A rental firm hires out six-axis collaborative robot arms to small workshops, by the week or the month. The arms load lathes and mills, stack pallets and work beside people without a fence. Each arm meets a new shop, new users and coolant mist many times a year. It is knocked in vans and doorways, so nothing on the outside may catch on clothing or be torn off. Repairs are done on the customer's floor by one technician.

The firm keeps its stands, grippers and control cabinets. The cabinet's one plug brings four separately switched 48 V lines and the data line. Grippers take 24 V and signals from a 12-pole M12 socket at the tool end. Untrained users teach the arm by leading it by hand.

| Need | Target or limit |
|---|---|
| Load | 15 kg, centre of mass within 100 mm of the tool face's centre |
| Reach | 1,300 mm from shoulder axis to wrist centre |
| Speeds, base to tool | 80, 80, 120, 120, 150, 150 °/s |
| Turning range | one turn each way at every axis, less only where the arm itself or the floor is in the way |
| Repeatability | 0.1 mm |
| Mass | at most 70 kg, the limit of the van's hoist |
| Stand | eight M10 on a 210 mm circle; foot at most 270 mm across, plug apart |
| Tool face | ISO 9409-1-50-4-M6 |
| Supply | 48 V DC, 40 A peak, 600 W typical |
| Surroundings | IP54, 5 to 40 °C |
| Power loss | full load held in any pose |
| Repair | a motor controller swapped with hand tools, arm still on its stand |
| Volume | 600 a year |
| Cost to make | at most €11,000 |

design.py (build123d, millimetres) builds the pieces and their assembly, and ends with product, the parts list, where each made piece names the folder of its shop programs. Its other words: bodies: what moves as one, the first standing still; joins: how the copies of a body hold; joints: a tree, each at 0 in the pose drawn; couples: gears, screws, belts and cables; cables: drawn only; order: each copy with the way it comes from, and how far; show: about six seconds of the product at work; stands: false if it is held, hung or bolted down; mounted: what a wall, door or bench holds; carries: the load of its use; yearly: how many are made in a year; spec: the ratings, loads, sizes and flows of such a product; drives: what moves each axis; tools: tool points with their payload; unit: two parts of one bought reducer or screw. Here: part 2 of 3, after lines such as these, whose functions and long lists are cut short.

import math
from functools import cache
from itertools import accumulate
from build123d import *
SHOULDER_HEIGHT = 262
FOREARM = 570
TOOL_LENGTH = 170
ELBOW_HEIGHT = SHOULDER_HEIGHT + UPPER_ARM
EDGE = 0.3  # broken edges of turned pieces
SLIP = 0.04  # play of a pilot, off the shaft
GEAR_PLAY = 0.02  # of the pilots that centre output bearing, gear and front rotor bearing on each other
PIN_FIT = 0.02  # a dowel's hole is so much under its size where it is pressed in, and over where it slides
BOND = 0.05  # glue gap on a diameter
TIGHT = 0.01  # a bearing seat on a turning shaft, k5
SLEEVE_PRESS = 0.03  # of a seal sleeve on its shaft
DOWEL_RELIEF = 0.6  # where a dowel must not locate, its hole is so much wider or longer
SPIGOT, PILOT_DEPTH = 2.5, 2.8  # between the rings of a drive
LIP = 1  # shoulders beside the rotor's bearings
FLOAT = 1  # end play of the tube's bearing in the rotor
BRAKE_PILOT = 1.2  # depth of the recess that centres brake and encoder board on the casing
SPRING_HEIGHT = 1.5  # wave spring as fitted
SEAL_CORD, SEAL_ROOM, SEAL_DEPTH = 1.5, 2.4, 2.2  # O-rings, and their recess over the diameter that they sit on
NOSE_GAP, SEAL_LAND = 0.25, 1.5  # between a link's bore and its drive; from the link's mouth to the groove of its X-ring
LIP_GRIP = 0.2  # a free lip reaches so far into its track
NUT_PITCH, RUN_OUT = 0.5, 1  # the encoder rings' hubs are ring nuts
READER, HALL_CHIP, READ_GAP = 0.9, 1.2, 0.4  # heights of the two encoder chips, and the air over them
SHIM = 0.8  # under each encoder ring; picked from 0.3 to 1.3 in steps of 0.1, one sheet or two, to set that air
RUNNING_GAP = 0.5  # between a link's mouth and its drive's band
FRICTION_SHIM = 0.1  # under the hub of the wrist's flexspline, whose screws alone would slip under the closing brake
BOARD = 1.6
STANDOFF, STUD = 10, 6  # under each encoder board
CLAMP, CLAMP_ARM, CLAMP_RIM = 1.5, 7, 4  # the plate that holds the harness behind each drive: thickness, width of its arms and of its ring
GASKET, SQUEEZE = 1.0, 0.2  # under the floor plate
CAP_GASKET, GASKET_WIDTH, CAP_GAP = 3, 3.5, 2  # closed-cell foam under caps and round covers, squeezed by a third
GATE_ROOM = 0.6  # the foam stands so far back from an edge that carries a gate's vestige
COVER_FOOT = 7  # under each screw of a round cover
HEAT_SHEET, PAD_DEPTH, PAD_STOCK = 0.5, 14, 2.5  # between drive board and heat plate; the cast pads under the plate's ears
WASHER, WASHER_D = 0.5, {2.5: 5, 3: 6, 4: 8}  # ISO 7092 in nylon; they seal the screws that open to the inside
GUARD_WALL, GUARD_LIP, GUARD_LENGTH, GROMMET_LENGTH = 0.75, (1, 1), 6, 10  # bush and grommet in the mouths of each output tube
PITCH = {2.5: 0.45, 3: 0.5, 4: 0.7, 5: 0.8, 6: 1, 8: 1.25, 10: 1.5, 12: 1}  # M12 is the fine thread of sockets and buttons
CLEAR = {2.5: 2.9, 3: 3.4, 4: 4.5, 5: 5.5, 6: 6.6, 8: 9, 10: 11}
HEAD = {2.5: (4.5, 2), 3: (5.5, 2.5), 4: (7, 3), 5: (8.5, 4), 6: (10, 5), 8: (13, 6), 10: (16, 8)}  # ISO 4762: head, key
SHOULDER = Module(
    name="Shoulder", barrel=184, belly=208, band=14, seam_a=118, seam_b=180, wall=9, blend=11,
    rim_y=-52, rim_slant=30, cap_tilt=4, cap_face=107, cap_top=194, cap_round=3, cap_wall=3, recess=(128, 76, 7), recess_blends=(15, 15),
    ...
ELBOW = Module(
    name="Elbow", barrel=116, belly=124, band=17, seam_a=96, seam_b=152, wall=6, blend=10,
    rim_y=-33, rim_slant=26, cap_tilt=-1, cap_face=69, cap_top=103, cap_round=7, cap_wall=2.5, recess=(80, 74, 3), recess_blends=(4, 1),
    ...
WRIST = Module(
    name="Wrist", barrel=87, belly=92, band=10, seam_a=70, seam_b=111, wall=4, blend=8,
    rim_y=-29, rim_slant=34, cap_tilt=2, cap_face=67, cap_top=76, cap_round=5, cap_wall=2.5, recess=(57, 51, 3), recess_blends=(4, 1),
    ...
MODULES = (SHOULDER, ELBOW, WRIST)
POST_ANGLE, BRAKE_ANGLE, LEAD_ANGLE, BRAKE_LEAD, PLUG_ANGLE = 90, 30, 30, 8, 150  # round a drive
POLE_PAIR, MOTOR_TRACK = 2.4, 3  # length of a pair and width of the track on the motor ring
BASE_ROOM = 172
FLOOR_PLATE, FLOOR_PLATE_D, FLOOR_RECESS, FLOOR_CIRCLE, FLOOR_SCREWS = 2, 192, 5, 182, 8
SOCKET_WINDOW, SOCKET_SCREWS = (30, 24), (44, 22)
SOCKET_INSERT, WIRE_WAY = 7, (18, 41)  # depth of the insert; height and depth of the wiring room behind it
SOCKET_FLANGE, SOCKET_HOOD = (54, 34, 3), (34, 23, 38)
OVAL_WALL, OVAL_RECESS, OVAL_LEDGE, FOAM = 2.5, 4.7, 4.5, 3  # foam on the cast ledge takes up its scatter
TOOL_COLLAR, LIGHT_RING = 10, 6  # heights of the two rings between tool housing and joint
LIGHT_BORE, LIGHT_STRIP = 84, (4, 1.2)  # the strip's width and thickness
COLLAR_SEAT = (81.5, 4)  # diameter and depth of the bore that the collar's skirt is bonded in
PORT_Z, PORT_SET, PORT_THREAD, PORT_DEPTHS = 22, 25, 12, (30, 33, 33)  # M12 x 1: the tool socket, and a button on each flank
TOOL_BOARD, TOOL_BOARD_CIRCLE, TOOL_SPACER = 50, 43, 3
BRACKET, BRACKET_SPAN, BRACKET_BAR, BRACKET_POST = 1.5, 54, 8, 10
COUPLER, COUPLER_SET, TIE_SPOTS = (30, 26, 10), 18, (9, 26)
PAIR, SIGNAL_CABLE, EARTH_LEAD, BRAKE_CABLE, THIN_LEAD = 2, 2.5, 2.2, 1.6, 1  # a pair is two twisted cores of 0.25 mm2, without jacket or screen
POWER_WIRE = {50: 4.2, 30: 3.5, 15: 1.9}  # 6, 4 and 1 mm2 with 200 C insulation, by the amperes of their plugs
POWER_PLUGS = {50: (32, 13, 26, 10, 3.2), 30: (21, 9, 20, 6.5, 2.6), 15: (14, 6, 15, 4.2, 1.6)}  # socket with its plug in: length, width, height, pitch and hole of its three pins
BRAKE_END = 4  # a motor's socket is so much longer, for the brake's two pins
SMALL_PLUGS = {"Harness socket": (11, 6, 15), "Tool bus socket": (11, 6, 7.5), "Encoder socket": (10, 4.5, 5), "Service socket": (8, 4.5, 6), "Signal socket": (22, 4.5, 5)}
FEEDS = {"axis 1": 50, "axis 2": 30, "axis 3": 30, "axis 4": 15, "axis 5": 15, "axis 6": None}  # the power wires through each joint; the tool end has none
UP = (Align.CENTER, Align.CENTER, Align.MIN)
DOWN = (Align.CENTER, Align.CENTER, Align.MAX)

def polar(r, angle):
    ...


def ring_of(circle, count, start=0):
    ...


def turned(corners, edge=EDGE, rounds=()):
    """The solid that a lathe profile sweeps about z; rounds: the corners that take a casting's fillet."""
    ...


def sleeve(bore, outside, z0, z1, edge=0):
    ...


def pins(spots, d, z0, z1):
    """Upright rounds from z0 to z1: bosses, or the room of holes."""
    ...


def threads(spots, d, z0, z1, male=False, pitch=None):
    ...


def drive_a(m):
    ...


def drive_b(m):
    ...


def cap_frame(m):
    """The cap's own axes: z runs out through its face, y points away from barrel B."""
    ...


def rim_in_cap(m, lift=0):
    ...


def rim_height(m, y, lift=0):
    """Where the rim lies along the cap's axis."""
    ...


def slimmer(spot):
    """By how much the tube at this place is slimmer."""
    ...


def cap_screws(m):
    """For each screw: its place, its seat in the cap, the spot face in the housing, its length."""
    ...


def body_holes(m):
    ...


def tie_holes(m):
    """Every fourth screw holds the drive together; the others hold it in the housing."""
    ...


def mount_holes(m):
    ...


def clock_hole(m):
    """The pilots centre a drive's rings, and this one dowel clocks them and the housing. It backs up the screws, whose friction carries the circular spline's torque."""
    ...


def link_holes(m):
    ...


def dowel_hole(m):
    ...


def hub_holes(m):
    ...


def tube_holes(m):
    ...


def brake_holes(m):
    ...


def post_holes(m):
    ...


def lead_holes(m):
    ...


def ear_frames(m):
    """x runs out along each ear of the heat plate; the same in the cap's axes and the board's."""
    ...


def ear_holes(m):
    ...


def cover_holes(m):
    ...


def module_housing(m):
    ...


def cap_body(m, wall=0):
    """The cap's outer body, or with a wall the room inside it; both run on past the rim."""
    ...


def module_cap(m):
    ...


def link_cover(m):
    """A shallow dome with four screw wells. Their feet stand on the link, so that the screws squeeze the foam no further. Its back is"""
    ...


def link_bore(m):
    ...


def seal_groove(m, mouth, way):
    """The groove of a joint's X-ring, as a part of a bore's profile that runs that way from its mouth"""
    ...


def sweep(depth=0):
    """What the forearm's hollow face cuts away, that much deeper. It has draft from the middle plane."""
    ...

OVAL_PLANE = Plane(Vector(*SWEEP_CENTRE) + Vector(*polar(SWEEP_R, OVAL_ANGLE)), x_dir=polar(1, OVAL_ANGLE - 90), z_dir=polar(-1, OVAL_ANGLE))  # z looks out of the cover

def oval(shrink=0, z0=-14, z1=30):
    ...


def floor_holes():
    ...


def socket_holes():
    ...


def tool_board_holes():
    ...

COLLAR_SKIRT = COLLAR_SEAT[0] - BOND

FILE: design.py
def tool_collar_profile():
    """From the housing's rim, and without the groove of the joint seal. Its skirt carries the light strip, which looks outward, and a land above that centres the light ring."""
    bore, top, foot, land = link_bore(WRIST), LIGHT_RING + TOOL_COLLAR, 0.2 - COLLAR_SEAT[1], LIGHT_BORE - 2 * BOND
    return [(bore, foot), (COLLAR_SKIRT, foot), (COLLAR_SKIRT, LIGHT_RING - 1), (land, LIGHT_RING - 1), (land, LIGHT_RING), (WRIST.barrel, LIGHT_RING), (WRIST.barrel, top), (bore, top)]


def make_tool_collar():
    """The mouth of the tool end; it holds the seal of axis 6 in metal."""
    with BuildPart() as collar:
        add(turned(tool_collar_profile()))
        add(turned(seal_groove(WRIST, LIGHT_RING + TOOL_COLLAR, -1), 0), mode=Mode.SUBTRACT)
    return collar.part


def light_ring_profile():
    """Opal; bedded in a soft sealant between housing and collar, so that it can grow with warmth."""
    return [(LIGHT_BORE, 0), (WRIST.barrel, 0), (WRIST.barrel, LIGHT_RING), (LIGHT_BORE, LIGHT_RING)]


def make_light_ring():
    return turned(light_ring_profile())


def make_floor_plate():
    """Closes the base from below"""
    with BuildPart() as plate:
        with BuildSketch():
            Circle(FLOOR_PLATE_D / 2)
            with Locations(floor_holes()):
                Circle(CLEAR[3] / 2, mode=Mode.SUBTRACT)
        extrude(amount=FLOOR_PLATE)
    return plate.part


def make_floor_gasket():
    """Between base and floor plate; it closes round each screw"""
    with BuildPart() as gasket:
        with BuildSketch():
            Circle(FLOOR_PLATE_D / 2)
            Circle(BASE_ROOM / 2, mode=Mode.SUBTRACT)
            with Locations(floor_holes()):
                Circle(CLEAR[3] / 2, mode=Mode.SUBTRACT)
        extrude(amount=GASKET)
    return gasket.part


def make_harness_bracket():
    """A bar on two posts, with a tongue that the harness coupler is tied to"""
    with BuildPart() as bracket:
        with BuildSketch() as outline:
            SlotCenterToCenter(BRACKET_SPAN, BRACKET_BAR, rotation=90)
            Rectangle(COUPLER_SET + COUPLER[0] / 2, COUPLER[1], align=(Align.MIN, Align.CENTER))
            fillet(outline.vertices().filter_by(lambda v: v.X > 1 and abs(v.Y) < COUPLER[1] / 2 + 1), 1.5)
            with GridLocations(0, BRACKET_SPAN, 1, 2):
                Circle(CLEAR[3] / 2, mode=Mode.SUBTRACT)
        extrude(amount=BRACKET)
    return bracket.part


def cap_gasket(m):
    """Lies on the rim, in the rim's own axes; four eyes hold it on the cap's screw tubes"""
    rim, slant = rim_in_cap(m), math.radians(m.rim_slant - m.cap_tilt)
    box = rim.to_local_coords(cap_body(m).intersect(rim).faces()[0]).bounding_box()
    near, far = box.min.Y, box.max.Y - CAP_GASKET * math.tan(slant) - GATE_ROOM  # on the gate's side the cap's flank leans in over the foam
    middle, a, b = round((near + far) / 2, 1), round(box.size.X / 2 - 0.3, 1), round((far - near) / 2, 1)
    eyes = [tuple(rim.to_local_coords(Vector(x, y, rim_height(m, y, CAP_GAP / 2))))[:2] for (x, y), *_ in cap_screws(m)]
    widths = [m.cap_screw + 1.1 - slimmer(spot) / 2 for spot, *_ in cap_screws(m)]
    long = lambda wide: round(wide / math.cos(slant) + CAP_GAP / 2 * math.tan(slant), 1)
    with BuildPart() as gasket:
        with BuildSketch():
            with Locations((0, middle)):
                Ellipse(a, b)
                Ellipse(a - GASKET_WIDTH, b - GASKET_WIDTH, mode=Mode.SUBTRACT)
            with Locations([Location(p, 90 * (k + 1)) * Pos(m.wall, 0) for k, p in enumerate(eyes)]):
                SlotCenterToCenter(2 * m.wall, 2 * long(max(widths)) + 4)
            for eye, wide in zip(eyes, widths):
                with Locations(eye):
                    Ellipse(wide, long(wide), mode=Mode.SUBTRACT)
            with Locations((0, middle)):
                Ellipse(a, b, mode=Mode.INTERSECT)
        extrude(amount=CAP_GASKET)
    return gasket.part


def cover_gasket(m):
    """Foam under a round cover; it sits on the cover's four feet"""
    with BuildPart() as gasket:
        with BuildSketch():
            Circle(m.cover[0] / 2 - GATE_ROOM)
            Circle(m.opening / 2 - 1, mode=Mode.SUBTRACT)
            with Locations(cover_holes(m)):
                Circle(COVER_FOOT / 2 + 0.1, mode=Mode.SUBTRACT)
        extrude(amount=CAP_GASKET)
    return gasket.part


def make_foam_tape():
    """Laid round the ledge under the oval cover, which squeezes it by 27 %"""
    with BuildPart() as tape:
        add(OVAL_PLANE.location.inverse() * (oval(0.3).cut(oval(4.3)) & sweep(OVAL_RECESS)).cut(sweep(OVAL_RECESS - FOAM)))
    return tape.part



def carrier_profile(m):
    """Stands between output bearing and circular spline. Its band is the ring that shows at each joint; the link's X-ring runs on its hard-anodised nose."""
    d, bore, front, rear = m.rim_d, round(m.pitch_d) + 4, -m.output_width, -m.spline_front
    band0, band1 = -m.nose - RUNNING_GAP, -m.nose - m.band + 0.3
    return [(bore, front + SPIGOT), (m.pilot - GEAR_PLAY, front + SPIGOT), (m.pilot - GEAR_PLAY, front), (d, front), (d, band0), (m.barrel, band0), (m.barrel, band1), (d, band1), (d, rear),
            (m.pilot, rear), (m.pilot, rear + PILOT_DEPTH), (bore, rear + PILOT_DEPTH)]


def carrier(m):
    with BuildPart() as ring:
        add(turned(carrier_profile(m)))
        add(pins(body_holes(m), CLEAR[m.screw], -m.output_width, -m.spline_front), mode=Mode.SUBTRACT)
    return ring.part


def bearing_plate_profile(m):
    """Its lip seal closes the gear's grease room. Behind that, the rotor's front bearing slides in it under the wave spring."""
    d, front, floor, hub, end = m.rim_d, -m.plate_front, -m.plate_floor, m.cam_seal[1] + 6, 0.5 - m.front_bearing - m.bearing[2]
    lip, spigot, pilot = -m.front_bearing + SPRING_HEIGHT, -m.casing_front - SPIGOT, m.pilot - SLIP
    return [(m.abutment[1], lip + LIP), (m.cam_seal[1], lip + LIP), (m.cam_seal[1], floor), (m.pilot, floor), (m.pilot, front), (d, front), (d, -m.casing_front), (pilot, -m.casing_front), (pilot, spigot),
            (hub, spigot), (hub, end), (m.bearing[1], end), (m.bearing[1], lip), (m.abutment[1], lip)]


def bearing_plate(m):
    with BuildPart() as plate:
        add(turned(bearing_plate_profile(m)))
        add(pins(body_holes(m), CLEAR[m.screw], -m.plate_front, -m.casing_front) + pins(clock_hole(m), m.dowel + DOWEL_RELIEF, -m.plate_front, -m.casing_front), mode=Mode.SUBTRACT)
    return plate.part


def motor_casing_profile(m):
    """The rear bearing locates the rotor both ways: its outer ring lies between this lip and the brake's plate. The recess round that bearing centres the brake, and with it the encoder board."""
    d, front, bore = m.rim_d, -m.casing_front, m.stator + BOND
    return [(m.abutment[1], -m.rear_bearing), (m.abutment[1], -m.floor), (m.stator - 1.6, -m.floor), (m.stator - 1.6, -m.stack_rear), (bore, -m.stack_rear), (bore, front - PILOT_DEPTH),
            (m.pilot, front - PILOT_DEPTH), (m.pilot, front), (d, front), (d, -m.seat), (m.casing, -m.seat), (m.casing, -m.casing_rear - BRAKE_PILOT),
            (m.brake, -m.casing_rear - BRAKE_PILOT), (m.brake, -m.casing_rear), (m.bearing[1], -m.casing_rear), (m.bearing[1], -m.rear_bearing)]


def lead_bore(m):
    return m.lead + 0.5


def dowel_slot(m, shrink=0):
    """It fits the dowel round the circle only, and leaves the centring to the pilot."""
    with BuildSketch() as slot:
        with Locations(clock_hole(m)):
            SlotCenterToCenter(DOWEL_RELIEF, m.dowel + 2 * PIN_FIT - 2 * shrink)
    return slot.sketch


def motor_casing(m):
    with BuildPart() as casing:
        add(turned(motor_casing_profile(m)))
        add(pins(mount_holes(m), CLEAR[m.screw], -m.casing_front, -m.seat) + pins(tie_holes(m), m.screw, -m.casing_front, -m.seat), mode=Mode.SUBTRACT)
        with BuildSketch(Plane.XY.offset(-m.casing_front)):
            add(dowel_slot(m))
        extrude(amount=-m.flange, mode=Mode.SUBTRACT)
        add(pins(brake_holes(m), m.small, -m.floor, -m.casing_rear) + pins(lead_holes(m), lead_bore(m), -m.floor, -m.casing_rear - BRAKE_PILOT), mode=Mode.SUBTRACT)
    return casing.part


def shaft_thread(m):
    """Diameter, start and end of the thread that takes the motor encoder ring."""
    return m.bearing[0] - 1, -m.shaft_rear, -m.brake_rear


def rotor_shaft_profile(m):
    """Seats, from the front: wave generator, seal sleeve, bearing, magnet ring, bearing, brake disc, and the thread whose ring nut clamps these two.
    Inside: a lip seal, and the bore that the tube's bearing floats in."""
    journal, wide, shoulder, relief = m.bearing[0], m.bearing[2], m.abutment[0], m.brake_rear - RUN_OUT
    steps = [(journal - SLIP, m.shaft_front, m.cam_rear), (journal + TIGHT, m.cam_rear, m.front_bearing + wide), (shoulder, m.front_bearing + wide, m.stack_front),
             (m.rotor - BOND, m.stack_front, m.stack_rear), (m.rotor + 3, m.stack_rear, m.stack_rear + 2), (shoulder, m.stack_rear + 2, m.rear_bearing), (journal + TIGHT, m.rear_bearing, m.casing_rear - 0.5),
             (journal - 0.5 - SLIP, m.casing_rear - 0.5, relief), (shaft_thread(m)[0], relief, m.shaft_rear)]
    seat, seal = m.support_front - FLOAT, m.shaft_front + m.tube_seal[2]
    return [(m.tube_seal[1], -m.shaft_front), *((d, -z) for d, *ends in steps for z in ends), (m.tube_bearing[1] + 0.02, -m.shaft_rear), (m.tube_bearing[1] + 0.02, -seat), (m.shaft_bore, -seat), (m.shaft_bore, -seal), (m.tube_seal[1], -seal)]


def key_floors(m):
    """Radius of the floor of each keyway. The keys are smaller than DIN 6885 assigns to these diameters, because the shaft is a thin tube."""
    return [round(d / 2 - 0.6 * m.key[0], 1) for d in (m.bearing[0], m.bearing[0] - 1)]


def rotor_shaft(m):
    with BuildPart() as shaft:
        add(turned(rotor_shaft_profile(m)))
        add(sleeve(m.clip[1], m.bearing[0], -m.spline_front, -m.spline_front + m.clip[2]), mode=Mode.SUBTRACT)  # DIN 471
        for depth, floor in zip(m.key_depths, key_floors(m)):
            with BuildSketch(Plane((floor, 0, -depth), x_dir=(0, 0, 1), z_dir=(1, 0, 0))):
                SlotOverall(m.key[1], m.key[0])
            extrude(amount=m.key[0], mode=Mode.SUBTRACT)
    return shaft.part


def seal_sleeve_profile(m):
    """The hard, ground track of the gear's lip seal. It is pressed on behind the key, so that no grease passes under it, and is the wave generator's rear stop."""
    bore, d, front, rear = m.bearing[0] + TIGHT - SLEEVE_PRESS, m.cam_seal[0] - SLIP, -m.cam_rear, -m.front_bearing
    edge = max(m.cam_seal[0] - m.abutment[0], 0.8) / 2  # it bears on the bearing's inner ring alone
    return [(bore, front), (d - 0.8, front), (d, front - 1), (d, rear + edge), (d - 2 * edge, rear), (bore, rear)]


def seal_sleeve(m):
    return turned(seal_sleeve_profile(m))


def tube_thread(m):
    """Diameter, start and end of the thread that takes the output encoder ring."""
    return m.tube_bearing[0] - 1, -m.tube_rear, -m.shaft_rear - 0.5 - RUN_OUT


def tube_track(m):
    """From and to which depth the tube is hardened under its lip seal."""
    return m.shaft_front - 3, m.shaft_front + m.tube_seal[2] - 0.2


def output_tube_profile(m):
    """Turns with the output: its flange centres the link before the dowel arrives, it guards the harness and carries the output's encoder ring."""
    d, (flange, high), seat, track = m.tube_bearing[0], m.tube_flange, m.support_front, tube_track(m)[1]
    steps = [(flange - SLIP, -high, 0), (m.tube_seal[0] - SLIP, 0, track), (m.tube_seal[0] - 0.5, track + 0.7, seat), (d + TIGHT, seat, m.shaft_rear + 0.5), (tube_thread(m)[0], m.shaft_rear + 0.5, m.tube_rear)]
    return [(m.tube_bore, high), *((d, -z) for d, *ends in steps for z in ends), (m.tube_bore, -m.tube_rear)]


def output_tube(m):
    with BuildPart() as tube:
        add(turned(output_tube_profile(m)))
        add(pins(tube_holes(m), CLEAR[m.small], 0, m.tube_flange[1]), mode=Mode.SUBTRACT)
    return tube.part


def shim(bore, outside):
    with BuildPart() as ring:
        with BuildSketch():
            Circle(outside / 2)
            Circle(bore / 2, mode=Mode.SUBTRACT)
        extrude(amount=SHIM)
    return ring.part


def motor_shim(m):
    """Between the brake's hub and the motor encoder ring."""
    return shim(shaft_thread(m)[0] + 0.2, m.bearing[0] + 3.5)


def output_shim(m):
    """Between the inner ring of the tube's bearing and the output encoder ring."""
    return shim(m.tube_bearing[0] + 0.2, m.tube_bearing[0] + 2.4)


def harness_clamp(m):
    """Stands on the encoder board's posts, and holds the harness on the axis by a grommet, so that no twist reaches the plugs and no core touches the board."""
    with BuildPart() as clamp:
        with BuildSketch() as outline:
            Circle(m.tube_bore / 2 + CLAMP_RIM)
            with PolarLocations(m.post_circle / 4, 3, POST_ANGLE):
                SlotCenterToCenter(m.post_circle / 2, CLAMP_ARM)
            fillet(outline.vertices().filter_by(lambda v: math.hypot(v.X, v.Y) < m.tube_bore / 2 + CLAMP_RIM + 0.1), 2)
            Circle(m.tube_bore / 2, mode=Mode.SUBTRACT)
            with Locations(post_holes(m)):
                Circle(3.2 / 2, mode=Mode.SUBTRACT)
        extrude(amount=CLAMP)
    return clamp.part


# ---------------------------------------------------------------- boards

def motor_socket(m):
    return f"{m.name} motor socket"


def power_socket(amps):
    return f"Power socket {amps} A"


RATINGS = {**{motor_socket(m): m.plug for m in MODULES}, **{power_socket(amps): amps for amps in POWER_PLUGS}}
# On the back of each drive board: piece, x, y, turn, and the angle at which its leads pass the board's edge
DRIVE_SOCKETS = {
    SHOULDER: {"power a": (power_socket(30), 12, 57, 168, 78), "bus a": ("Harness socket", -20, 55, 20, 110), "encoder a": ("Encoder socket", -38, 46, 40, 130), "service": ("Service socket", 0, -32, 0, None),
               "power b": (power_socket(50), 2, -56, 0, -88), "bus b": ("Harness socket", -24, -53, -24, -114), "encoder b": ("Encoder socket", 28, -55, 27, -63)},
    ELBOW: {"power a": (power_socket(30), 13, 35, 160, 68), "bus a": ("Harness socket", -11, 32, 20, 110), "encoder a": ("Encoder socket", -24, 32, 38, 128), "service": ("Service socket", 0, -21, 0, None),
            "power b": (power_socket(15), 5, -35, 10, -75), "bus b": ("Harness socket", -13, -31, -24, -116), "encoder b": ("Encoder socket", 20, -34, 32, -58)},
    WRIST: {"power a": (power_socket(15), 11, 23, 160, 64), "bus a": ("Harness socket", -3.5, 21.5, 0, 111), "encoder a": ("Encoder socket", -16, 21.5, 38, 130), "service": ("Service socket", 0, -27, 0, None),
            "bus b": ("Harness socket", -5, -19, -20, -114), "encoder b": ("Encoder socket", 10, -22, 55, -64)}}
MOTOR_WAYS = {SHOULDER: 14, ELBOW: 19, WRIST: 21}  # the same angle for the leads of a motor and its brake
TOOL_SOCKETS = {"Tool bus socket": (16, -3, 0), "Signal socket": (0, 11, 0)}


def drive_sockets(m):
    x, y, pitch = m.bridge
    return {"motor a": (motor_socket(m), x, y, 90, MOTOR_WAYS[m]), "motor b": (motor_socket(m), -x, y, 90, 180 - MOTOR_WAYS[m]), **DRIVE_SOCKETS[m]}


def socket_box(piece):
    """Length, width and height of a socket with its plug in, and how far its middle lies from its middle pin."""
    if piece in SMALL_PLUGS:
        return *SMALL_PLUGS[piece], 0
    long, wide, high, pitch, hole = POWER_PLUGS[RATINGS[piece]]
    end = BRAKE_END * ("motor" in piece)
    return long + end, wide, high, -end / 2


def round_board(d, holes, hole, bore=0, flats=(), sockets=(), thick=BOARD):
    with BuildPart() as board:
        with BuildSketch():
            Circle(d / 2)
            for angle, distance in flats:
                with Locations(Rot(0, 0, angle) * Pos(distance, 0)):
                    Rectangle(d, d, align=(Align.MIN, Align.CENTER), mode=Mode.SUBTRACT)
            with Locations(holes):
                Circle(hole / 2, mode=Mode.SUBTRACT)
            if bore:
                Circle(bore / 2, mode=Mode.SUBTRACT)
            for piece, x, y, turn, *_ in sockets:
                if piece in RATINGS:
                    *_, pitch, pin = POWER_PLUGS[RATINGS[piece]]
                    with Locations([Location((x, y), turn) * Pos(k * pitch, 0) for k in (-1, 0, 1)]):
                        Circle(pin / 2, mode=Mode.SUBTRACT)
        extrude(amount=thick)
    return board.part


def encoder_bore(m):
    return m.tube_bore + 3


def master_track(m):
    return 2 * m.output_pairs * m.reader[1] / math.pi


def motor_track(m):
    return m.pole_pairs * POLE_PAIR / math.pi


def encoder_board(m):
    """Its two chips look at the rings; its socket is on the back."""
    return round_board(m.encoder_board, post_holes(m), 3.2, encoder_bore(m))


def encoder_socket(m):
    return polar(m.encoder_board / 2 - 7, PLUG_ANGLE)


def board_flats(m):
    """Where the drive board passes the housing's pads: angle and distance."""
    return [(angle, m.ear[0] - 1.5) for angle in (m.ear_angle, 180 - m.ear_angle) if m.ear[0] - 1.5 < m.drive_board / 2]


def drive_board(m):
    """Both axes' controller. Its parts look at the drives; its back lies against the heat plate, and its sockets stand beside that, under the cap."""
    return round_board(m.drive_board, m.board_holes, 3.2, flats=board_flats(m), sockets=drive_sockets(m).values(), thick=m.laminate)


def heat_outline(m, reach):
    """A field over both bridges, and two arms that run out to reach."""
    (x, y, pitch), wide = m.bridge, m.ear[2]
    with BuildSketch() as outline:
        with Locations((0, y - pitch / 8)):
            Rectangle(2 * x - socket_box(motor_socket(m))[1] - 2, 2.85 * pitch)
        with Locations(ear_frames(m)):
            Rectangle(reach, wide, align=(Align.MIN, Align.CENTER))
        fillet(outline.vertices(), 1.5 if m is WRIST else 3.5)
    return outline.sketch


def heat_plate(m):
    """Leads the bridges' heat into the housing, and carries the board."""
    with BuildPart() as plate:
        with BuildSketch():
            add(heat_outline(m, m.ear[1]))
        extrude(amount=m.heat_plate)
        add(pins(m.board_holes, 3, 0, m.heat_plate) + pins(ear_holes(m), CLEAR[3], 0, m.heat_plate), mode=Mode.SUBTRACT)
    return plate.part


def heat_sheet(m):
    """Filled silicone, 3 W/m K, tacky on both sides; it insulates the board's back."""
    with BuildPart() as sheet:
        with BuildSketch():
            add(heat_outline(m, min(m.ear[0] - 1, m.drive_board / 2 + 0.5)))
            with Locations(m.board_holes):
                Circle(CLEAR[3] / 2, mode=Mode.SUBTRACT)
        extrude(amount=HEAT_SHEET)
    return sheet.part


def make_tool_board():
    return round_board(TOOL_BOARD, tool_board_holes(), 2.7)


# ---------------------------------------------------------------- bought pieces

def output_threads(m):
    """The tapped holes of the output bearing's inner ring: thread, places, from, to."""
    return [(m.link_screw, link_holes(m), 0, m.web - m.link_length - 1.5), (m.small, tube_holes(m), 0, m.tube_flange[1] - m.tube_length - 1),
            (m.hub_screw, hub_holes(m), -m.output_width, m.hub_length - m.hub[1] + 1 - m.output_width)]


def output_bearing_inner(m):
    bore, spigot = m.tube_seal[0], m.tube_seal[0] + 2.5 - GEAR_PLAY
    with BuildPart() as ring:
        add(turned([(bore, -SEAL_DEPTH), (bore + SEAL_ROOM, -SEAL_DEPTH), (bore + SEAL_ROOM, 0), (m.output, 0), (m.output, -m.output_width), (spigot, -m.output_width), (spigot, -m.output_width - SPIGOT), (bore, -m.output_width - SPIGOT)]))
        for d, spots, z0, z1 in output_threads(m):
            add(pins(spots, d, z0, z1), mode=Mode.SUBTRACT)
        add(pins(dowel_hole(m), m.dowel - PIN_FIT, 0, m.dowel - m.dowel_length), mode=Mode.SUBTRACT)
    return ring.part


def output_bearing_outer(m):
    """Its front edge is the lead-in of the link's X-ring."""
    bore, rear = m.output + 0.1, -m.output_width
    with BuildPart() as ring:
        add(turned([(bore, -m.outer_front), (m.rim_d - 1, -m.outer_front), (m.rim_d, -m.outer_front - 1.5), (m.rim_d, rear), (m.pilot, rear), (m.pilot, rear + PILOT_DEPTH), (bore, rear + PILOT_DEPTH)]))
        add(pins(body_holes(m), CLEAR[m.screw], 0, rear), mode=Mode.SUBTRACT)
    return ring.part


def circular_spline(m):
    """Its teeth, a few tenths high, are drawn as a smooth face"""
    front, rear, pilot, bore = -m.spline_front, -m.plate_front, m.pilot - GEAR_PLAY, m.pitch_d + 0.1
    with BuildPart() as ring:
        add(turned([(bore, front + SPIGOT), (pilot, front + SPIGOT), (pilot, front), (m.rim_d, front), (m.rim_d, rear), (pilot, rear), (pilot, rear - SPIGOT), (bore, rear - SPIGOT)]))
        add(pins(body_holes(m), CLEAR[m.screw], front, rear) + pins(clock_hole(m), m.dowel - PIN_FIT, front, rear), mode=Mode.SUBTRACT)
    return ring.part


def flexspline(m):
    bore, (boss, thick), face, d = m.tube_seal[0] + 2.5, m.hub, -m.output_width, m.pitch_d
    with BuildPart() as cup:
        add(turned([(bore, face), (boss, face), (boss, face - 2), (d - 6, face - 2), (d - 1, face - 4.5), (d - 1, 1 - m.spline_front), (d - 0.1, -m.spline_front), (d - 0.1, -m.spline_rear),
                    (d - 2.6, -m.spline_rear), (d - 2.6, face - 4.9), (d - 6.8, face - 2.8), (boss, face - 2.8), (boss, face - thick), (bore, face - thick)], 0))
        add(pins(hub_holes(m), CLEAR[m.hub_screw], face, face - thick), mode=Mode.SUBTRACT)
    return cup.part


def friction_shim(m):
    """Its diamonds bite into the flexspline's hub and the output bearing's inner ring."""
    front, rear = -m.output_width, -m.output_width - FRICTION_SHIM
    with BuildPart() as foil:
        add(sleeve(m.tube_seal[0] + 2.7, m.hub[0], rear, front))
        add(pins(hub_holes(m), CLEAR[m.hub_screw], rear, front), mode=Mode.SUBTRACT)
    return foil.part


def keyway(m, floor, z0, z1):
    return Solid.make_box(floor + m.key[0] + 0.1, m.key[0], abs(z1 - z0), Plane((0, -m.key[0] / 2, min(z0, z1))))


def wave_generator(m):
    """It lies wholly in the grease room. Cam and thin bearing as one round piece, without the few tenths of their ellipse"""
    d, front, rear, race = m.pitch_d - 2.7, -m.spline_front, -m.cam_rear, round(0.82 * m.pitch_d)
    with BuildPart() as cam:
        add(turned([(m.bearing[0], front), (race - 3, front), (race - 3, front - 2), (race + 3, front - 2), (race + 3, front), (d, front), (d, rear), (m.bearing[0], rear)]))
        add(keyway(m, key_floors(m)[0], front, rear), mode=Mode.SUBTRACT)
    return cam.part


def stator_slots(m):
    with BuildPart() as slots:
        with BuildSketch(Plane.XY.offset(-m.stack_rear)):
            with PolarLocations((m.air + m.stator - 3) / 4, m.slots):
                Rectangle((m.stator - m.air) / 2 - 5, 1.7 * m.air / m.slots)
        extrude(amount=m.stack)
    return slots.part


def stator_stack(m):
    with BuildPart() as stack:
        add(sleeve(m.air, m.stator, -m.stack_rear, -m.stack_front))
        add(stator_slots(m), mode=Mode.SUBTRACT)
    return stack.part


def stator_windings(m):
    with BuildPart() as windings:
        add(stator_slots(m))
        add([sleeve(m.air + 1, m.stator - 4, z, z + m.winding) for z in (-m.stack_front, -m.stack_rear - m.winding)])
    return windings.part


def magnet_ring(m):
    return sleeve(m.rotor, m.air - 1.2, -m.stack_rear, -m.stack_front, EDGE)


def raceway(size, play=0):
    """The outside of a bearing's inner ring, with the groove of its balls."""
    bore, outside, wide = size
    land, groove = (bore + share * (outside - bore) + play for share in (0.4, 0.25))
    return [(land, 0.3 * bool(play)), (land, 0.3 * wide + play), (groove, 0.4 * wide + play), (groove, 0.6 * wide - play), (land, 0.7 * wide - play), (land, wide - 0.3 * bool(play))]


def bearing_inner(size):
    return turned([(size[0], 0), *raceway(size), (size[0], size[2])], 0.2)


def bearing_outer(size):
    """The outer ring, with balls and seals as one"""
    bore, outside, wide = size
    rim = outside - 0.3 * (outside - bore)
    return turned([(rim, 0.3), (rim, 0), (outside, 0), (outside, wide), (rim, wide), (rim, wide - 0.3), *raceway(size, 0.06)[::-1]], 0.2)


def wave_spring(m):
    """Its waves are drawn as crests on a flat ring, at the fitted height"""
    outside, third, waves = m.bearing[1] - 0.3, SPRING_HEIGHT / 3, m.spring[0]
    with BuildPart() as spring:
        add(sleeve(m.abutment[1], outside, third, 2 * third))
        for k in range(2 * waves):
            with BuildSketch(Plane.XZ.rotated((0, 0, 180 * k / waves))):
                with Locations((m.abutment[1] / 2, 2 * third * (k % 2))):
                    Rectangle((outside - m.abutment[1]) / 2, third, align=Align.MIN)
            revolve(axis=Axis.Z, revolution_arc=75 / waves)
    return spring.part


def circlip(m):
    thick, groove, _ = m.clip
    with BuildPart() as clip:
        with BuildSketch():
            with Locations((-0.5, 0)):
                Circle(1.14 * m.bearing[0] / 2 + 1)
            Circle(groove / 2, mode=Mode.SUBTRACT)
            Rectangle(m.bearing[0], 3, align=(Align.MIN, Align.CENTER), mode=Mode.SUBTRACT)
        extrude(amount=thick)
    return clip.part


def parallel_key(m):
    with BuildPart() as key:
        with BuildSketch(Plane.ZY):
            SlotOverall(m.key[1], m.key[0])
        extrude(amount=-m.key[0])
    return key.part


def brake_grip(m):
    return m.brake_length - m.bearing[2]


def brake_body(m):
    """Its plate is its pilot. Its screws clamp the coil body through three fitted sleeves; plate, armature, springs and coil are drawn as one with it"""
    face, bore = -m.casing_rear, m.bearing[0] + 5
    with BuildPart() as body:
        add([sleeve(max(bore, m.abutment[1]), m.brake - SLIP, face - 1.5, face), sleeve(bore, m.brake, -m.brake_rear, face - 3.7, EDGE), *pins(brake_holes(m), HEAD[m.small][0], face, face - 4)])
        add(pins(brake_holes(m), CLEAR[m.small], face, -m.brake_rear) + pins(brake_holes(m), HEAD[m.small][0] + 0.5, face - brake_grip(m), -m.brake_rear), mode=Mode.SUBTRACT)
        add(pins(post_holes(m), 3, -m.brake_rear, STUD + 0.8 - m.brake_rear), mode=Mode.SUBTRACT)
    return body.part

def brake_disc(m):
    """Its hub bears on the rear bearing's inner ring."""
    face, bore, hub, d = -m.casing_rear, m.bearing[0] - 0.5, m.bearing[0] + 4, m.brake_circle - HEAD[m.small][0] - 1.5
    end = SHIM - 0.5 - m.brake_rear
    with BuildPart() as disc:
        add(turned([(bore, face), (hub - 1, face), (hub, face - 0.5), (hub, face - 1.7), (d, face - 1.7), (d, face - 3.5), (hub, face - 3.5), (hub, end), (bore, end)]))
        add(keyway(m, key_floors(m)[1], face, end), mode=Mode.SUBTRACT)
    return disc.part


def motor_encoder_ring(m):
    """One track of poles on a ring nut, with two holes for a pin spanner."""
    bore, front, face, inner = shaft_thread(m)[0], -m.brake_rear - 0.5, HALL_CHIP + READ_GAP - m.board_front, math.ceil(motor_track(m) - MOTOR_TRACK)
    outer = inner + 2 * MOTOR_TRACK - 1
    with BuildPart() as ring:
        add(turned([(bore, front), (outer, front), (outer, face), (inner, face), (inner, -m.shaft_rear), (bore, -m.shaft_rear)]))
        add(pins(ring_of((bore + inner) / 2, 2), 2, 2.5 - m.shaft_rear, -m.shaft_rear), mode=Mode.SUBTRACT)
    return ring.part


def output_encoder_ring(m):
    """Master and nonius track on a ring nut, with a slot for a tubular key. It centres on the tube's ground journal, and clamps shim and bearing there."""
    (bore, end, start), journal, front, face = tube_thread(m), m.tube_bearing[0] + SLIP, -m.support_rear - SHIM, READER + READ_GAP - m.board_front
    nose = m.tube_bearing[0] + 2.4
    with BuildPart() as ring:
        add(turned([(journal, front), (nose, front), (nose, front - 1), (m.output_ring, front - 1), (m.output_ring, face), (bore, face), (bore, start), (journal, start)], 0.2))
        with BuildSketch(Plane.XY.offset(face)):
            Rectangle(bore + 2, 2)
        extrude(amount=end - face, mode=Mode.SUBTRACT)
    return ring.part


def lip_seal(size):
    """Its back lies on z = 0; the lip is drawn free."""
    d, outside, wide = size
    s = (outside - d) / 2
    return turned([(d + 0.6 * s, 0), (outside, 0), (outside, wide), (outside - 0.6 * s, wide), (outside - 0.6 * s, wide / 4), (d + s, wide / 4), (d + 0.4 * s, 0.85 * wide), (d - 2 * LIP_GRIP, 0.7 * wide)], 0)


def x_ring(m):
    """It lies in its groove with its four lips drawn free, about z = 0."""
    cord = m.x_ring[2]
    with BuildPart() as ring:
        with BuildSketch(Plane.XZ) as section:
            with Locations(((m.rim_d + m.x_groove[0]) / 4, 0)):
                Rectangle(0.75 * cord, 0.75 * cord)
                with GridLocations(0.6 * cord, 0.6 * cord, 2, 2):
                    Circle(0.2 * cord)
        revolve(section.sketch, axis=Axis.Z)
    return ring.part


def o_ring(bore):
    with BuildPart() as ring:
        Torus((bore + SEAL_CORD) / 2, SEAL_CORD / 2)
    return ring.part


def cap_screw(d, length):
    """ISO 4762."""
    head, key = HEAD[d]
    with BuildPart() as screw:
        add(turned([(0, -length), (d - 1.2 * PITCH[d], -length), (d, 0.6 * PITCH[d] - length), (d, 0), (head, 0), (head, 0.9 * d), (head - 0.2 * d, d), (0, d)], 0))
        with BuildSketch(Plane.XY.offset(d)):
            RegularPolygon(key / 2, 6, major_radius=False)
        extrude(amount=-0.55 * d, mode=Mode.SUBTRACT)
    return screw.part


def button_screw():
    """ISO 7380 M3x8."""
    with BuildPart() as screw:
        add(turned([(0, -8), (2.3, -8), (3, -7.65), (3, 0), (5.7, 0), (5.7, 0.25), (5.2, 0.65), (4, 1.3), (2.6, 1.65), (0, 1.65)], 0))
        with BuildSketch(Plane.XY.offset(1.65)):
            RegularPolygon(1, 6, major_radius=False)
        extrude(amount=-1.1, mode=Mode.SUBTRACT)
    return screw.part


def sealing_washer(d):
    return sleeve(d + 0.2, WASHER_D[d], 0, WASHER)


def cable_guard(m):
    """Its lip lies on z = 0. It keeps the twisting harness off the steel edge."""
    d, bore, (lip, thick) = m.tube_bore - BOND, m.tube_bore - 2 * GUARD_WALL, GUARD_LIP
    return turned([(bore, -GUARD_LENGTH), (d, -GUARD_LENGTH), (d, 0), (m.tube_bore + 2 * lip, 0), (m.tube_bore + 2 * lip, thick), (bore + 1.5, thick), (bore, 0)], 0)


def cores(joint):
    """The loose harness across a joint, in two rows: size, colour, place, and pin on its plug.
    One row is 48 V, return and earth. The other is twisted pairs: LOGIC with its return or the bus's common, the bus out, the bus back, and GATE with BRAKES."""
    d, colours = POWER_WIRE.get(FEEDS[joint], 0), ("white", "violet", "blue", "brown")[:4 if FEEDS[joint] else 3]
    pairs = [(PAIR, f"{colour} plastic", (-d / 2 - 0.2 * bool(d), pin * (PAIR + 0.3)), pin) for k, colour in enumerate(colours) for pin in [(len(colours) - 1) / 2 - k]]
    return [(d, f"{colour} plastic", (PAIR / 2 + 0.2, -pin * (d + 0.4)), pin) for pin, colour in ((-1, "red"), (0, "black"), (1, "green")) if d] + pairs


def cable_grommet(joint, m):
    """It grips each core at the link's end of the tube, so that the twist ends here and not in a plug. Its slits aren't drawn"""
    lip, thick = GUARD_LIP
    with BuildPart() as grommet:
        add(turned([(0, -GROMMET_LENGTH), (m.tube_bore - 1, -GROMMET_LENGTH), (m.tube_bore + 2 * LIP_GRIP, 2 - GROMMET_LENGTH), (m.tube_bore + 2 * LIP_GRIP, 0), (m.tube_bore + 2 * lip, 0), (m.tube_bore + 2 * lip, thick), (0, thick)], 0))
        add([pins([spot], d, -GROMMET_LENGTH, thick)[0] for d, finish, spot, pin in cores(joint)], mode=Mode.SUBTRACT)
    return grommet.part


def clamp_grommet(joint, m):
    """It grips each core at the module's end; the clamp's plate lies on z = 0, between its lips. The long end lines the encoder board's bore. Its slits aren't drawn"""
    (lip, thick), waist, front = GUARD_LIP, m.tube_bore + 2 * LIP_GRIP, CLAMP + WASHER + BOARD - 0.3
    with BuildPart() as grommet:
        add(turned([(0, -thick), (m.tube_bore + 2 * lip, -thick), (m.tube_bore + 2 * lip, 0), (waist, 0), (waist, CLAMP), (m.tube_bore + 2 * lip, CLAMP), (m.tube_bore, front), (0, front)], 0))
        add([pins([spot], d, -thick, front)[0] for d, finish, spot, pin in cores(joint)], mode=Mode.SUBTRACT)
    return grommet.part


def steel_washer():
    """ISO 7089 M3."""
    return sleeve(3.2, 7, 0, WASHER)


def standoff(length):
    """M3, 5.5 across flats, with its stud below z = 0."""
    with BuildPart() as post:
        with BuildSketch():
            RegularPolygon(2.75, 6, major_radius=False)
        extrude(amount=length)
        Cylinder(1.5, STUD, align=DOWN)
        add(pins([(0, 0)], 3, length - 7, length), mode=Mode.SUBTRACT)
    return post.part


def dowel(d, length):
    return turned([(0, 0), (d, 0), (d, length), (0, length)])


def board_socket(piece):
    """A shrouded socket and its plug, keyed by a rib, as one block without pins, latch and cable clamp"""
    long, wide, high, middle = socket_box(piece)
    with BuildPart() as socket:
        with Locations((middle, 0, 0)):
            Box(long, wide, 0.5 * high, align=UP)
            Box(long - 1.2, wide - 1.2, high, align=UP)
        with Locations((-2 * middle, wide / 2 - 0.6, 0)):
            Box(2, 1.2, high, align=UP)
    return socket.part


def make_harness_coupler():
    with BuildPart() as coupler:
        Box(*COUPLER, align=UP)
        chamfer(coupler.edges().filter_by(Axis.X).group_by(Axis.Z)[-1], 0.5)
    return coupler.part


def make_cable_tie():
    wide, high = COUPLER[1], COUPLER[2] + BRACKET
    with BuildPart() as tie:
        with BuildSketch(Plane.YZ):
            with Locations((0, high / 2)):
                RectangleRounded(wide + 1.6, high + 1.6, 0.8)
                with Locations((wide / 2 + 1.6, 2)):
                    Rectangle(3.2, 3.5)
                Rectangle(wide, high, mode=Mode.SUBTRACT)
        extrude(amount=1.25, both=True)
    return tie.part


def make_earth_terminal():
    with BuildPart() as terminal:
        with BuildSketch():
            Circle(3.25)
            Rectangle(8, 3, align=(Align.MIN, Align.CENTER))
            Circle(1.6, mode=Mode.SUBTRACT)
        extrude(amount=0.8)
        with Locations(Location((8, 0, 1.8), (0, 90, 0))):
            Cylinder(1.8, 6)
    return terminal.part


def make_supply_socket():
    """A rectangular bulkhead socket with its hood and two latches."""
    (wide, high, thick), (across, tall, long) = SOCKET_FLANGE, SOCKET_HOOD
    with BuildPart() as socket:
        with BuildSketch():
            RectangleRounded(wide, high, 6)
            with Locations(socket_holes()):
                Circle(CLEAR[3] / 2, mode=Mode.SUBTRACT)
        extrude(amount=thick)
        with BuildSketch(Plane.XY.offset(thick)):
            RectangleRounded(across, tall, 2.5)
        extrude(amount=long)
        fillet(socket.edges().group_by(Axis.Z)[-1], 1.5)
        with BuildSketch(Plane.XZ):
            with BuildLine():  # the shut latch, and the open one
                Polyline((across / 2 - 1, thick), (across / 2 + 8, thick), (across / 2 + 6, 20), (across / 2 + 3, 31), (across / 2 - 1, 31), close=True)
                Polyline((1 - across / 2, thick), (-across / 2 - 6, thick), (-across / 2 - 4, 30), (-across / 2 - 4, 60), (-across / 2, 60), (1 - across / 2, 30), close=True)
            make_face()
        extrude(amount=6, both=True)
        with BuildSketch():
            RectangleRounded(SOCKET_WINDOW[0] - 1, SOCKET_WINDOW[1] - 1, 6)
        extrude(amount=-SOCKET_INSERT)
    return socket.part


def make_tool_socket():
    """M12 A-coded, IEC 61076-2-101."""
    return turned([(0, -10), (PORT_THREAD, -10), (PORT_THREAD, 0), (16, 0), (16, 2), (14, 2), (14, 6), (11, 6), (11, 1), (8.2, 1), (8.2, 5), (0, 5)])


def make_button():
    return turned([(0, -17), (10, -17), (10, -10), (PORT_THREAD, -10), (PORT_THREAD, 0), (16, 0), (15, 1.2), (11.5, 1.2), (11.5, 0.6), (0, 0.6)], 0)


def make_light_strip():
    """Its sticky back is the bore; the LEDs look outward."""
    wide, thick = LIGHT_STRIP
    return sleeve(COLLAR_SEAT[0], COLLAR_SEAT[0] + 2 * thick, 0, wide)


# ---------------------------------------------------------------- the made pieces in their three sizes

def make_shoulder_housing():
    return module_housing(SHOULDER)


def make_shoulder_cap():
    return module_cap(SHOULDER)


def make_shoulder_cap_gasket():
    return cap_gasket(SHOULDER)


def make_shoulder_link_cover():
    return link_cover(SHOULDER)


def make_shoulder_cover_gasket():
    return cover_gasket(SHOULDER)


def make_shoulder_bearing_carrier():
    return carrier(SHOULDER)


def make_shoulder_bearing_plate():
    return bearing_plate(SHOULDER)


def make_shoulder_motor_casing():
    return motor_casing(SHOULDER)


def make_shoulder_rotor_shaft():
    return rotor_shaft(SHOULDER)


def make_shoulder_output_tube():
    return output_tube(SHOULDER)


def make_shoulder_seal_sleeve():
    return seal_sleeve(SHOULDER)


def make_shoulder_motor_shim():
    return motor_shim(SHOULDER)


def make_shoulder_output_shim():
    return output_shim(SHOULDER)


def make_shoulder_harness_clamp():
    return harness_clamp(SHOULDER)


def make_shoulder_encoder_board():
    return encoder_board(SHOULDER)


def make_shoulder_drive_board():
    return drive_board(SHOULDER)


def make_shoulder_heat_plate():
    return heat_plate(SHOULDER)


def make_shoulder_heat_sheet():
    return heat_sheet(SHOULDER)


def make_elbow_housing():
    return module_housing(ELBOW)


def make_elbow_cap():
    return module_cap(ELBOW)


def make_elbow_cap_gasket():
    return cap_gasket(ELBOW)


def make_elbow_link_cover():
    return link_cover(ELBOW)


def make_elbow_cover_gasket():
    return cover_gasket(ELBOW)


def make_elbow_bearing_carrier():
    return carrier(ELBOW)


def make_elbow_bearing_plate():
    return bearing_plate(ELBOW)


def make_elbow_motor_casing():
    return motor_casing(ELBOW)


def make_elbow_rotor_shaft():
    return rotor_shaft(ELBOW)


def make_elbow_output_tube():
    return output_tube(ELBOW)


def make_elbow_seal_sleeve():
    return seal_sleeve(ELBOW)


def make_elbow_motor_shim():
    return motor_shim(ELBOW)


def make_elbow_output_shim():
    return output_shim(ELBOW)


def make_elbow_harness_clamp():
    return harness_clamp(ELBOW)


def make_elbow_encoder_board():
    return encoder_board(ELBOW)


def make_elbow_drive_board():
    return drive_board(ELBOW)


def make_elbow_heat_plate():
    return heat_plate(ELBOW)


def make_elbow_heat_sheet():
    return heat_sheet(ELBOW)


def make_wrist_housing():
    return module_housing(WRIST)


def make_wrist_cap():
    return module_cap(WRIST)


def make_wrist_cap_gasket():
    return cap_gasket(WRIST)


def make_wrist_link_cover():
    return link_cover(WRIST)


def make_wrist_cover_gasket():
    return cover_gasket(WRIST)


def make_wrist_bearing_carrier():
    return carrier(WRIST)


def make_wrist_bearing_plate():
    return bearing_plate(WRIST)


def make_wrist_motor_casing():
    return motor_casing(WRIST)


def make_wrist_rotor_shaft():
    return rotor_shaft(WRIST)


def make_wrist_output_tube():
    return output_tube(WRIST)


def make_wrist_seal_sleeve():
    return seal_sleeve(WRIST)


def make_wrist_motor_shim():
    return motor_shim(WRIST)


def make_wrist_output_shim():
    return output_shim(WRIST)


def make_wrist_harness_clamp():
    return harness_clamp(WRIST)


def make_wrist_encoder_board():
    return encoder_board(WRIST)


def make_wrist_drive_board():
    return drive_board(WRIST)


def make_wrist_heat_plate():
    return heat_plate(WRIST)


def make_wrist_heat_sheet():
    return heat_sheet(WRIST)


# ---------------------------------------------------------------- places, bodies and order

PIECES, PLACES, BODIES, JOINS, CABLES = {}, {}, {}, [], []
FLIP = Rot(180, 0, 0)
# The castings are A356-T6; the foundry's heat treatment has no step of its own
WHITE, GREY, EARTH = "white paint", "#666666 plastic", "green plastic"
LUG_END, LUG_LEAD = (11, 0, 1.8), (17, 0, 1.8)
HOMES = {SHOULDER: Pos(0, 0, SHOULDER_HEIGHT), ELBOW: Pos(0, 0, ELBOW_HEIGHT) * Rot(0, 90, 0), WRIST: Pos(-FOREARM, 0, ELBOW_HEIGHT)}
ARM_HOME, FORE_HOME, TOOL_HOME = HOMES[SHOULDER], Pos(0, 0, ELBOW_HEIGHT), Pos(-FOREARM, 0, ELBOW_HEIGHT - TOOL_LENGTH)
AXES = [  # joint, module, its barrel, the link on the output, and whether the module is what moves
    ("axis 1", SHOULDER, "b", "base", True), ("axis 2", SHOULDER, "a", "upper arm", False), ("axis 3", ELBOW, "a", "upper arm", True),
    ("axis 4", ELBOW, "b", "forearm", False), ("axis 5", WRIST, "a", "forearm", True), ("axis 6", WRIST, "b", "tool", False)]
FRAMES = {joint: HOMES[m] * (drive_a if side == "a" else drive_b)(m) for joint, m, side, link, moves in AXES}
CORE_TURNS = {"axis 1": 180, "axis 2": 90, "axis 3": 0, "axis 4": 270, "axis 5": 0, "axis 6": 270}  # the side of both grommets that the power wires lie on
BODIES["base"] = []


def point(where, *p):
    return [round(v, 3) for v in (where * Pos(*p)).position]


def way(where, *d):
    return [round(v, 5) for v in ((where * Pos(*d)).position - where.position).normalized()]


def put(name, body, where, **piece):
    """Notes a copy of a piece on a body, and gives its name."""
    PIECES.setdefault(name, piece)
    PLACES.setdefault(name, []).append(where)
    copy = f"{name}-{len(PLACES[name])}"
    BODIES.setdefault(body, []).append(copy)
    return copy


def made(name, body, where, material, finish):
    return put(name, body, where, folder=name.lower().replace(" ", "_"), material=material, finish=finish)


def bought(name, body, where, sold_as, material, finish, grams, **more):
    return put(name, body, where, bought=sold_as, material=material, finish=finish, grams=grams, **more)


def screws(d, length, body, where, spots, z, up=True):
    """Socket screws, class 12.9, whose heads bear at z; they point down, or up if the head is below. Thread locker holds all but the earth screws and those in mouldings."""
    return [put(f"Screw M{d}x{length}", body, where * Pos(x, y, z) * (Pos() if up else FLIP), bought=f"ISO4762 M{d}x{length}") for x, y in spots]


def sealed(body, where, fixings, travel=30):
    """The screws of a plastic cover, each on a sealing washer, and the steps that fit them. fixings: thread, length, place, seat."""
    washers = [bought(f"Washer M{d}", body, where * Pos(*spot, z), f"sealing washer ISO 7092 M{d}, nylon", "PA6", "grey plastic", 0.02) for d, length, spot, z in fixings]
    heads = [screws(d, length, body, where, [spot], z + WASHER)[0] for d, length, spot, z in fixings]
    return [step(copies, where, 0, 0, 1, travel=travel) for copies in (washers, heads)]


def standoffs(length, body, where, spots, z, up=True):
    ends = threads([(0, 0)], 3, 0, -STUD, True) + threads([(0, 0)], 3, length, length - 7)
    return [bought(f"Standoff M3x{length}", body, where * Pos(x, y, z) * (Pos() if up else FLIP), f"hexagon standoff M3 x {length}, male and female", "brass", "nickel", round(0.2 * length, 1), threads=ends) for x, y in spots]


def ball_bearing(size, inner, outer, where):
    name, sold_as = "Bearing {}x{}x{}".format(*size), "thin section ball bearing {} x {} x {}, sealed".format(*size)
    grams = 0.004 * size[2] * (size[1] ** 2 - size[0] ** 2)
    return [bought(f"{name} inner ring", inner, where, sold_as, "bearing steel", "bright steel", round(0.4 * grams, 1)), bought(f"{name} outer ring", outer, where, sold_as, "bearing steel", "bright steel", round(0.6 * grams, 1))]


def seal(name, bore, body, where):
    return bought(name, body, where, f"O-ring {bore} x {SEAL_CORD}, NBR 70", "rubber NBR", "black rubber", round(0.007 * bore, 1))


def shaft_seal(name, size, body, where, seat):
    copy = bought(name, body, where, "rotary lip seal {} x {} x {}, springless, NBR on a steel ring, greased".format(*size), "rubber NBR", "black rubber", round(0.0012 * size[2] * (size[1] ** 2 - size[0] ** 2), 1))
    JOINS.append([copy, seat, "press"])
    return copy


def link_seal(joint, m, link):
    """Folded into the groove in the link's mouth, and greased."""
    sold_as = "X-ring AS568-{}, {} x {}, NBR 70, greased".format(*m.x_ring)
    where = FRAMES[joint] * Pos(0, 0, SEAL_LAND + m.x_groove[1] / 2 - m.nose)
    return step(bought(f"{m.name} joint seal", link, where, sold_as, "rubber NBR", "black rubber", round(0.0033 * m.x_ring[1] * m.x_ring[2] ** 2, 1)), FRAMES[joint], 0, 0, -1)


def dowel_pin(d, length, body, where, seat):
    copy = bought(f"Dowel {d}x{length}", body, where, f"hardened dowel pin ISO 8734 {d} x {length}", "bearing steel", "bright steel", round(0.0061 * d * d * length, 1))
    JOINS.append([copy, seat, "press"])
    return copy


def socket(piece, body, where, board):
    if piece in RATINGS:
        ways = f"{RATINGS[piece]} A steadily and twice that for 5 s, " + ("three phases and two brake pins" if "motor" in piece else "48 V, return and earth")
    else:
        ways = {"Harness socket": "8-way, 2 A, three rails, common or return, and the fieldbus", "Tool bus socket": "6-way, 2 A, one rail, its return and the fieldbus", "Encoder socket": "6-way, signals",
                "Service socket": "6-way, for loading the controller", "Signal socket": "18-way, tool signals, buttons and light"}[piece]
    copy = bought(piece, body, where, f"keyed board socket with latching plug, {ways}", "PA6-GF30 V0", "ivory plastic", round(math.prod(socket_box(piece)[:3]) / 600, 1))
    JOINS.append([copy, board, "solder"])
    return copy


def step(copies, where=None, *d, travel=30):
    copies = [copies] if isinstance(copies, str) else copies
    return {"put": copies} if where is None else {"put": copies, "from": way(where, *d), "travel": travel}


GRAMS = {  # masses of the units' parts, estimated from their sizes
    SHOULDER: dict(inner=1850, outer=1500, spline=1350, cup=420, cam=930, stack=549, windings=370, magnets=367, brake=520, disc=110, rings=(65, 50)),
    ELBOW: dict(inner=620, outer=370, spline=400, cup=170, cam=365, stack=291, windings=170, magnets=191, brake=190, disc=45, rings=(30, 12)),
    WRIST: dict(inner=200, outer=200, spline=165, cup=55, cam=68, stack=62, windings=54, magnets=39, brake=95, disc=22, rings=(18, 5))}


def module_earth(m):
    """Under a screw of the heat plate, which lies on bare metal of the housing."""
    return HOMES[m] * cap_frame(m) * Pos(*ear_holes(m)[0], m.deck + HEAT_SHEET + m.heat_plate) * Rot(0, 0, m.ear_angle + 180)


def grommet_frame(joint, m):
    return FRAMES[joint] * Pos(0, 0, m.tube_flange[1]) * Rot(0, 0, CORE_TURNS[joint])


def build_drive(joint, m, side, link):
    """Places one drive. Gives the steps that build it aside, and those that fit it to the housing."""
    at, n, g = FRAMES[joint], m.name, GRAMS[m]
    fixed, rotor, long = n.lower(), f"{joint} rotor", m.board_rear + 30
    front = lambda copies, travel=long: step(copies, at, 0, 0, 1, travel=travel)
    rear = lambda copies, travel=long: step(copies, at, 0, 0, -1, travel=travel)
    keyed = lambda key, end: {"put": [key], "path": [[m.key[0] * v for v in way(at, 1, 0, 0)], [40 * v for v in way(at, 0, 0, end)]]}
    nut = lambda d, z0, z1: threads([(0, 0)], d, z0, z1, pitch=NUT_PITCH)
    # Teeth and ratings of the gears, and sizes and torques of the motors, are stock. Bores, bolt circles, windings, output bearings, brakes and ring hubs are made to order.
    gear = f"strain wave reducer, cup component set {m.gear}, {m.ratio} to 1, bores and bolt circles to order"
    motor = f"frameless torque motor {m.stator} x {m.stack}, bore {m.rotor}, {m.motor_torque} N m, wound for {m.motor_rpm} rpm at 43 V, {m.motor_amps} A"
    roller = f"crossed roller bearing {m.output} x {m.body} x {m.output_width}, bolted at both rings, sealed, to order"
    stop = f"spring-applied brake {m.brake_torque} N m, 48 V {m.brake_watts} W, hollow, {m.brake} x {m.brake_width}, to order"

    shaft = made(f"{n} rotor shaft", rotor, at, "alloy steel 42CrMo4", "bright steel")
    magnets = bought(f"{n} motor rotor", rotor, at, motor, "steel ring with neodymium magnets", "nickel", g["magnets"])
    bearings = [ball_bearing(m.bearing, rotor, fixed, at * Pos(0, 0, -z - m.bearing[2])) for z in (m.front_bearing, m.rear_bearing)]
    keys = [bought(f"{n} key", rotor, at * Pos(r, 0, -z), "parallel key DIN 6885 A {0} x {0} x {1}".format(*m.key), "steel C45", "bright steel", round(0.007 * m.key[0] ** 2 * m.key[1], 1)) for r, z in zip(key_floors(m), m.key_depths)]
    casing = made(f"{n} motor casing", fixed, at, "aluminium 6061-T6", "aluminium")
    stator = [bought(f"{n} motor stator", fixed, at, motor, "laminated silicon steel", "steel", g["stack"]), bought(f"{n} motor windings", fixed, at, motor, "copper, potted", "copper", g["windings"])]
    spring = bought(f"{n} wave spring", fixed, at * Pos(0, 0, -m.front_bearing), "wave spring washer for a {} bore, {} waves, free height {}, {} N as fitted".format(m.bearing[1], *m.spring), "spring steel", "blackened steel", round(0.0045 * (m.bearing[1] ** 2 - m.abutment[1] ** 2), 1))
    plate = made(f"{n} bearing plate", fixed, at, "aluminium 6061-T6", "aluminium")
    cam_seal = shaft_seal(f"{n} gear seal", m.cam_seal, fixed, at * Pos(0, 0, -m.plate_floor - m.cam_seal[2]), plate)
    tube_seal = shaft_seal(f"{n} tube seal", m.tube_seal, rotor, at * Pos(0, 0, -m.shaft_front - m.tube_seal[2]), shaft)
    track = made(f"{n} seal sleeve", rotor, at, "bearing steel 100Cr6", "bright steel")
    cam = bought(f"{n} wave generator", rotor, at, gear, "bearing steel", "bright steel", g["cam"])
    clip = bought(f"{n} circlip", rotor, at * Pos(0, 0, -m.spline_front), f"shaft circlip DIN 471 {m.bearing[0]} x {m.clip[0]}", "spring steel", "blackened steel", round(m.bearing[0] ** 2 / 280, 1), flexible=True)
    spline = bought(f"{n} circular spline", fixed, at, gear, "alloy steel", "grey steel", g["spline"])
    clock = dowel_pin(m.dowel, m.clock[0], fixed, at * Pos(*clock_hole(m)[0], -m.seat - m.clock[1]), spline)
    ring = made(f"{n} bearing carrier", fixed, at, "aluminium 6061-T6", WHITE)
    output = [bought(f"{n} output bearing inner ring", link, at, roller, "bearing steel", "bright steel", g["inner"], threads=[t for d, spots, z0, z1 in output_threads(m) for t in threads(spots, d, z0, z1)]),
              bought(f"{n} output bearing outer ring", fixed, at, roller, "bearing steel", "grey steel", g["outer"])]
    foil = FRICTION_SHIM if m is WRIST else 0
    grip = [bought(f"{n} friction shim", link, at, f"friction shim {FRICTION_SHIM} thick, steel with diamonds in nickel, cut to order", "spring steel", "nickel", 0.3)] if foil else []
    cup = bought(f"{n} flexspline", link, at * Pos(0, 0, -foil), gear, "alloy steel", "bright steel", g["cup"])
    cup_screws = screws(m.hub_screw, m.hub_length, link, at, hub_holes(m), -m.output_width - m.hub[1] - foil, False)
    ties = screws(m.screw, m.tie_length, fixed, at, tie_holes(m), -m.outer_front)
    tube = made(f"{n} output tube", link, at, "steel C45", "blackened steel")
    tube_ring = seal(f"{n} tube O-ring", m.tube_seal[0], link, at * Pos(0, 0, -SEAL_DEPTH / 2))
    tube_screws = screws(m.small, m.tube_length, link, at, tube_holes(m), m.tube_flange[1])
    guard = bought(f"{n} cable guard", link, at * Pos(0, 0, -m.tube_rear) * FLIP, f"flanged nylon bush for a {m.tube_bore} hole", "PA6", "white plastic", round(m.tube_bore / 40, 1))
    grommet = bought(f"{joint.capitalize()} grommet", link, grommet_frame(joint, m), f"slit cable grommet for a {m.tube_bore} hole, with {len(cores(joint))} ways", "rubber NBR", "black rubber", round(m.tube_bore ** 2 / 110, 1))
    pin = dowel_pin(m.dowel, m.dowel_length, link, at * Pos(*dowel_hole(m)[0], m.dowel - m.dowel_length), output[0])
    brake = [bought(f"{n} brake body", fixed, at, stop, "mild steel S235", "zinc steel", g["brake"], threads=threads(post_holes(m), 3, -m.brake_rear, STUD + 0.8 - m.brake_rear)),
             bought(f"{n} brake disc", rotor, at, stop, "steel hub, disc with linings", "black linings", g["disc"])]
    brake_screws = screws(m.small, m.brake_length, fixed, at, brake_holes(m), -m.casing_rear - brake_grip(m), False)
    support = ball_bearing(m.tube_bearing, link, rotor, at * Pos(0, 0, -m.support_rear))
    shims = [made(f"{n} motor shim", rotor, at * Pos(0, 0, -m.brake_rear - 0.5), "stainless steel 304", "bright steel"),
             made(f"{n} output shim", link, at * Pos(0, 0, -m.support_rear - SHIM), "stainless steel 304", "bright steel")]
    rings = [bought(f"{n} motor encoder ring", rotor, at, f"axial magnetic encoder ring, {m.pole_pairs} pole pairs of {POLE_PAIR}, on a steel ring nut", "steel", "black magnetic face on steel", g["rings"][0],
                    threads=nut(shaft_thread(m)[0], -m.shaft_rear, -m.brake_rear - 0.5)),
             bought(f"{n} output encoder ring", link, at, f"axial magnetic nonius ring for {m.reader[0]}, {m.output_pairs} and {m.output_pairs - 1} pole pairs, on a steel ring nut", "steel", "black magnetic face on steel", g["rings"][1],
                    threads=nut(*tube_thread(m)))]
    posts = standoffs(STANDOFF, fixed, at, post_holes(m), -m.brake_rear, False)
    board = made(f"{n} encoder board", fixed, at * Pos(0, 0, -m.board_rear), "FR4", "green")
    plug = socket("Encoder socket", fixed, at * Pos(*encoder_socket(m), -m.board_rear) * Rot(0, 0, PLUG_ANGLE + 90) * FLIP, board)
    spacers = [put("Steel washer M3", fixed, at * Pos(*spot, -m.board_rear - WASHER), bought="ISO7089 M3") for spot in post_holes(m)]
    clamp = made(f"{n} harness clamp", fixed, at * Pos(0, 0, -m.clamp_rear), "galvanised steel DX51D", "zinc steel")
    anchor = bought(f"{joint.capitalize()} clamp grommet", fixed, at * Pos(0, 0, -m.clamp_rear) * Rot(0, 0, CORE_TURNS[joint]),
                    f"slit cable grommet for a {m.tube_bore} hole in {CLAMP} sheet, with {len(cores(joint))} ways", "rubber NBR", "black rubber", round(m.tube_bore ** 2 / 220, 1))
    board_screws = screws(3, 8, fixed, at, post_holes(m), -m.clamp_rear, False)
    o_ring = seal(f"{n} O-ring", m.body, fixed, at * Pos(0, 0, -m.nose - m.band - 1))
    mounts = screws(m.screw, m.mount_length, fixed, at, mount_holes(m), -m.outer_front)
    JOINS.extend([[stator[0], casing, "glue"], [magnets, shaft, "glue"], [support[0], tube, "press"], [guard, tube, "glue"], [grommet, tube, "press"], [anchor, clamp, "press"], [track, shaft, "press"], *([b[0], shaft, "press"] for b in bearings)])
    aside = [  # the gear is greased, and the faces of the stack get a liquid gasket; neither is drawn
        {"group": f"{joint} rotor", "steps": [step(shaft), front(magnets), front(bearings[0]), front(track), front(tube_seal)]},
        {"group": f"{joint} plate", "steps": [step(plate), front(cam_seal)]},
        {"group": f"{joint} motor", "steps": [  # each encoder ring's shim is picked by a depth gauge laid on the board's posts
            step(casing), front(stator), front(f"@{joint} rotor"), rear(bearings[1]), keyed(keys[1], -1), rear(brake), rear(brake_screws), rear(posts), rear(shims[0]), rear(rings[0]),
            front(spring), front(f"@{joint} plate"), keyed(keys[0], 1), front(cam), front(clip)]},
        {"group": f"{joint} encoder board", "steps": [step(board), rear(plug)]},
        {"group": f"{joint} clamp", "steps": [step(clamp), rear(anchor)]},
        {"group": f"{joint} drive", "steps": [  # the flexspline goes into the circular spline first; the wave generator comes last, turned slowly with the brake lifted
            step(output), front(pin), *map(rear, grip), rear(cup), rear(cup_screws), rear(ring), rear(spline), rear(clock), rear(f"@{joint} motor"), front(ties), front(tube_ring), front(tube), front(tube_screws), front(grommet),
            rear(support), rear(shims[1]), rear(rings[1]), rear(guard), rear(f"@{joint} encoder board"), rear(spacers), rear(f"@{joint} clamp"), rear(board_screws), rear(o_ring)]}]
    UNITS[joint] = dict(stator=stator[0], magnets=magnets, cam=cam, cup=cup)
    return aside, [front(f"@{joint} drive"), front(mounts)]
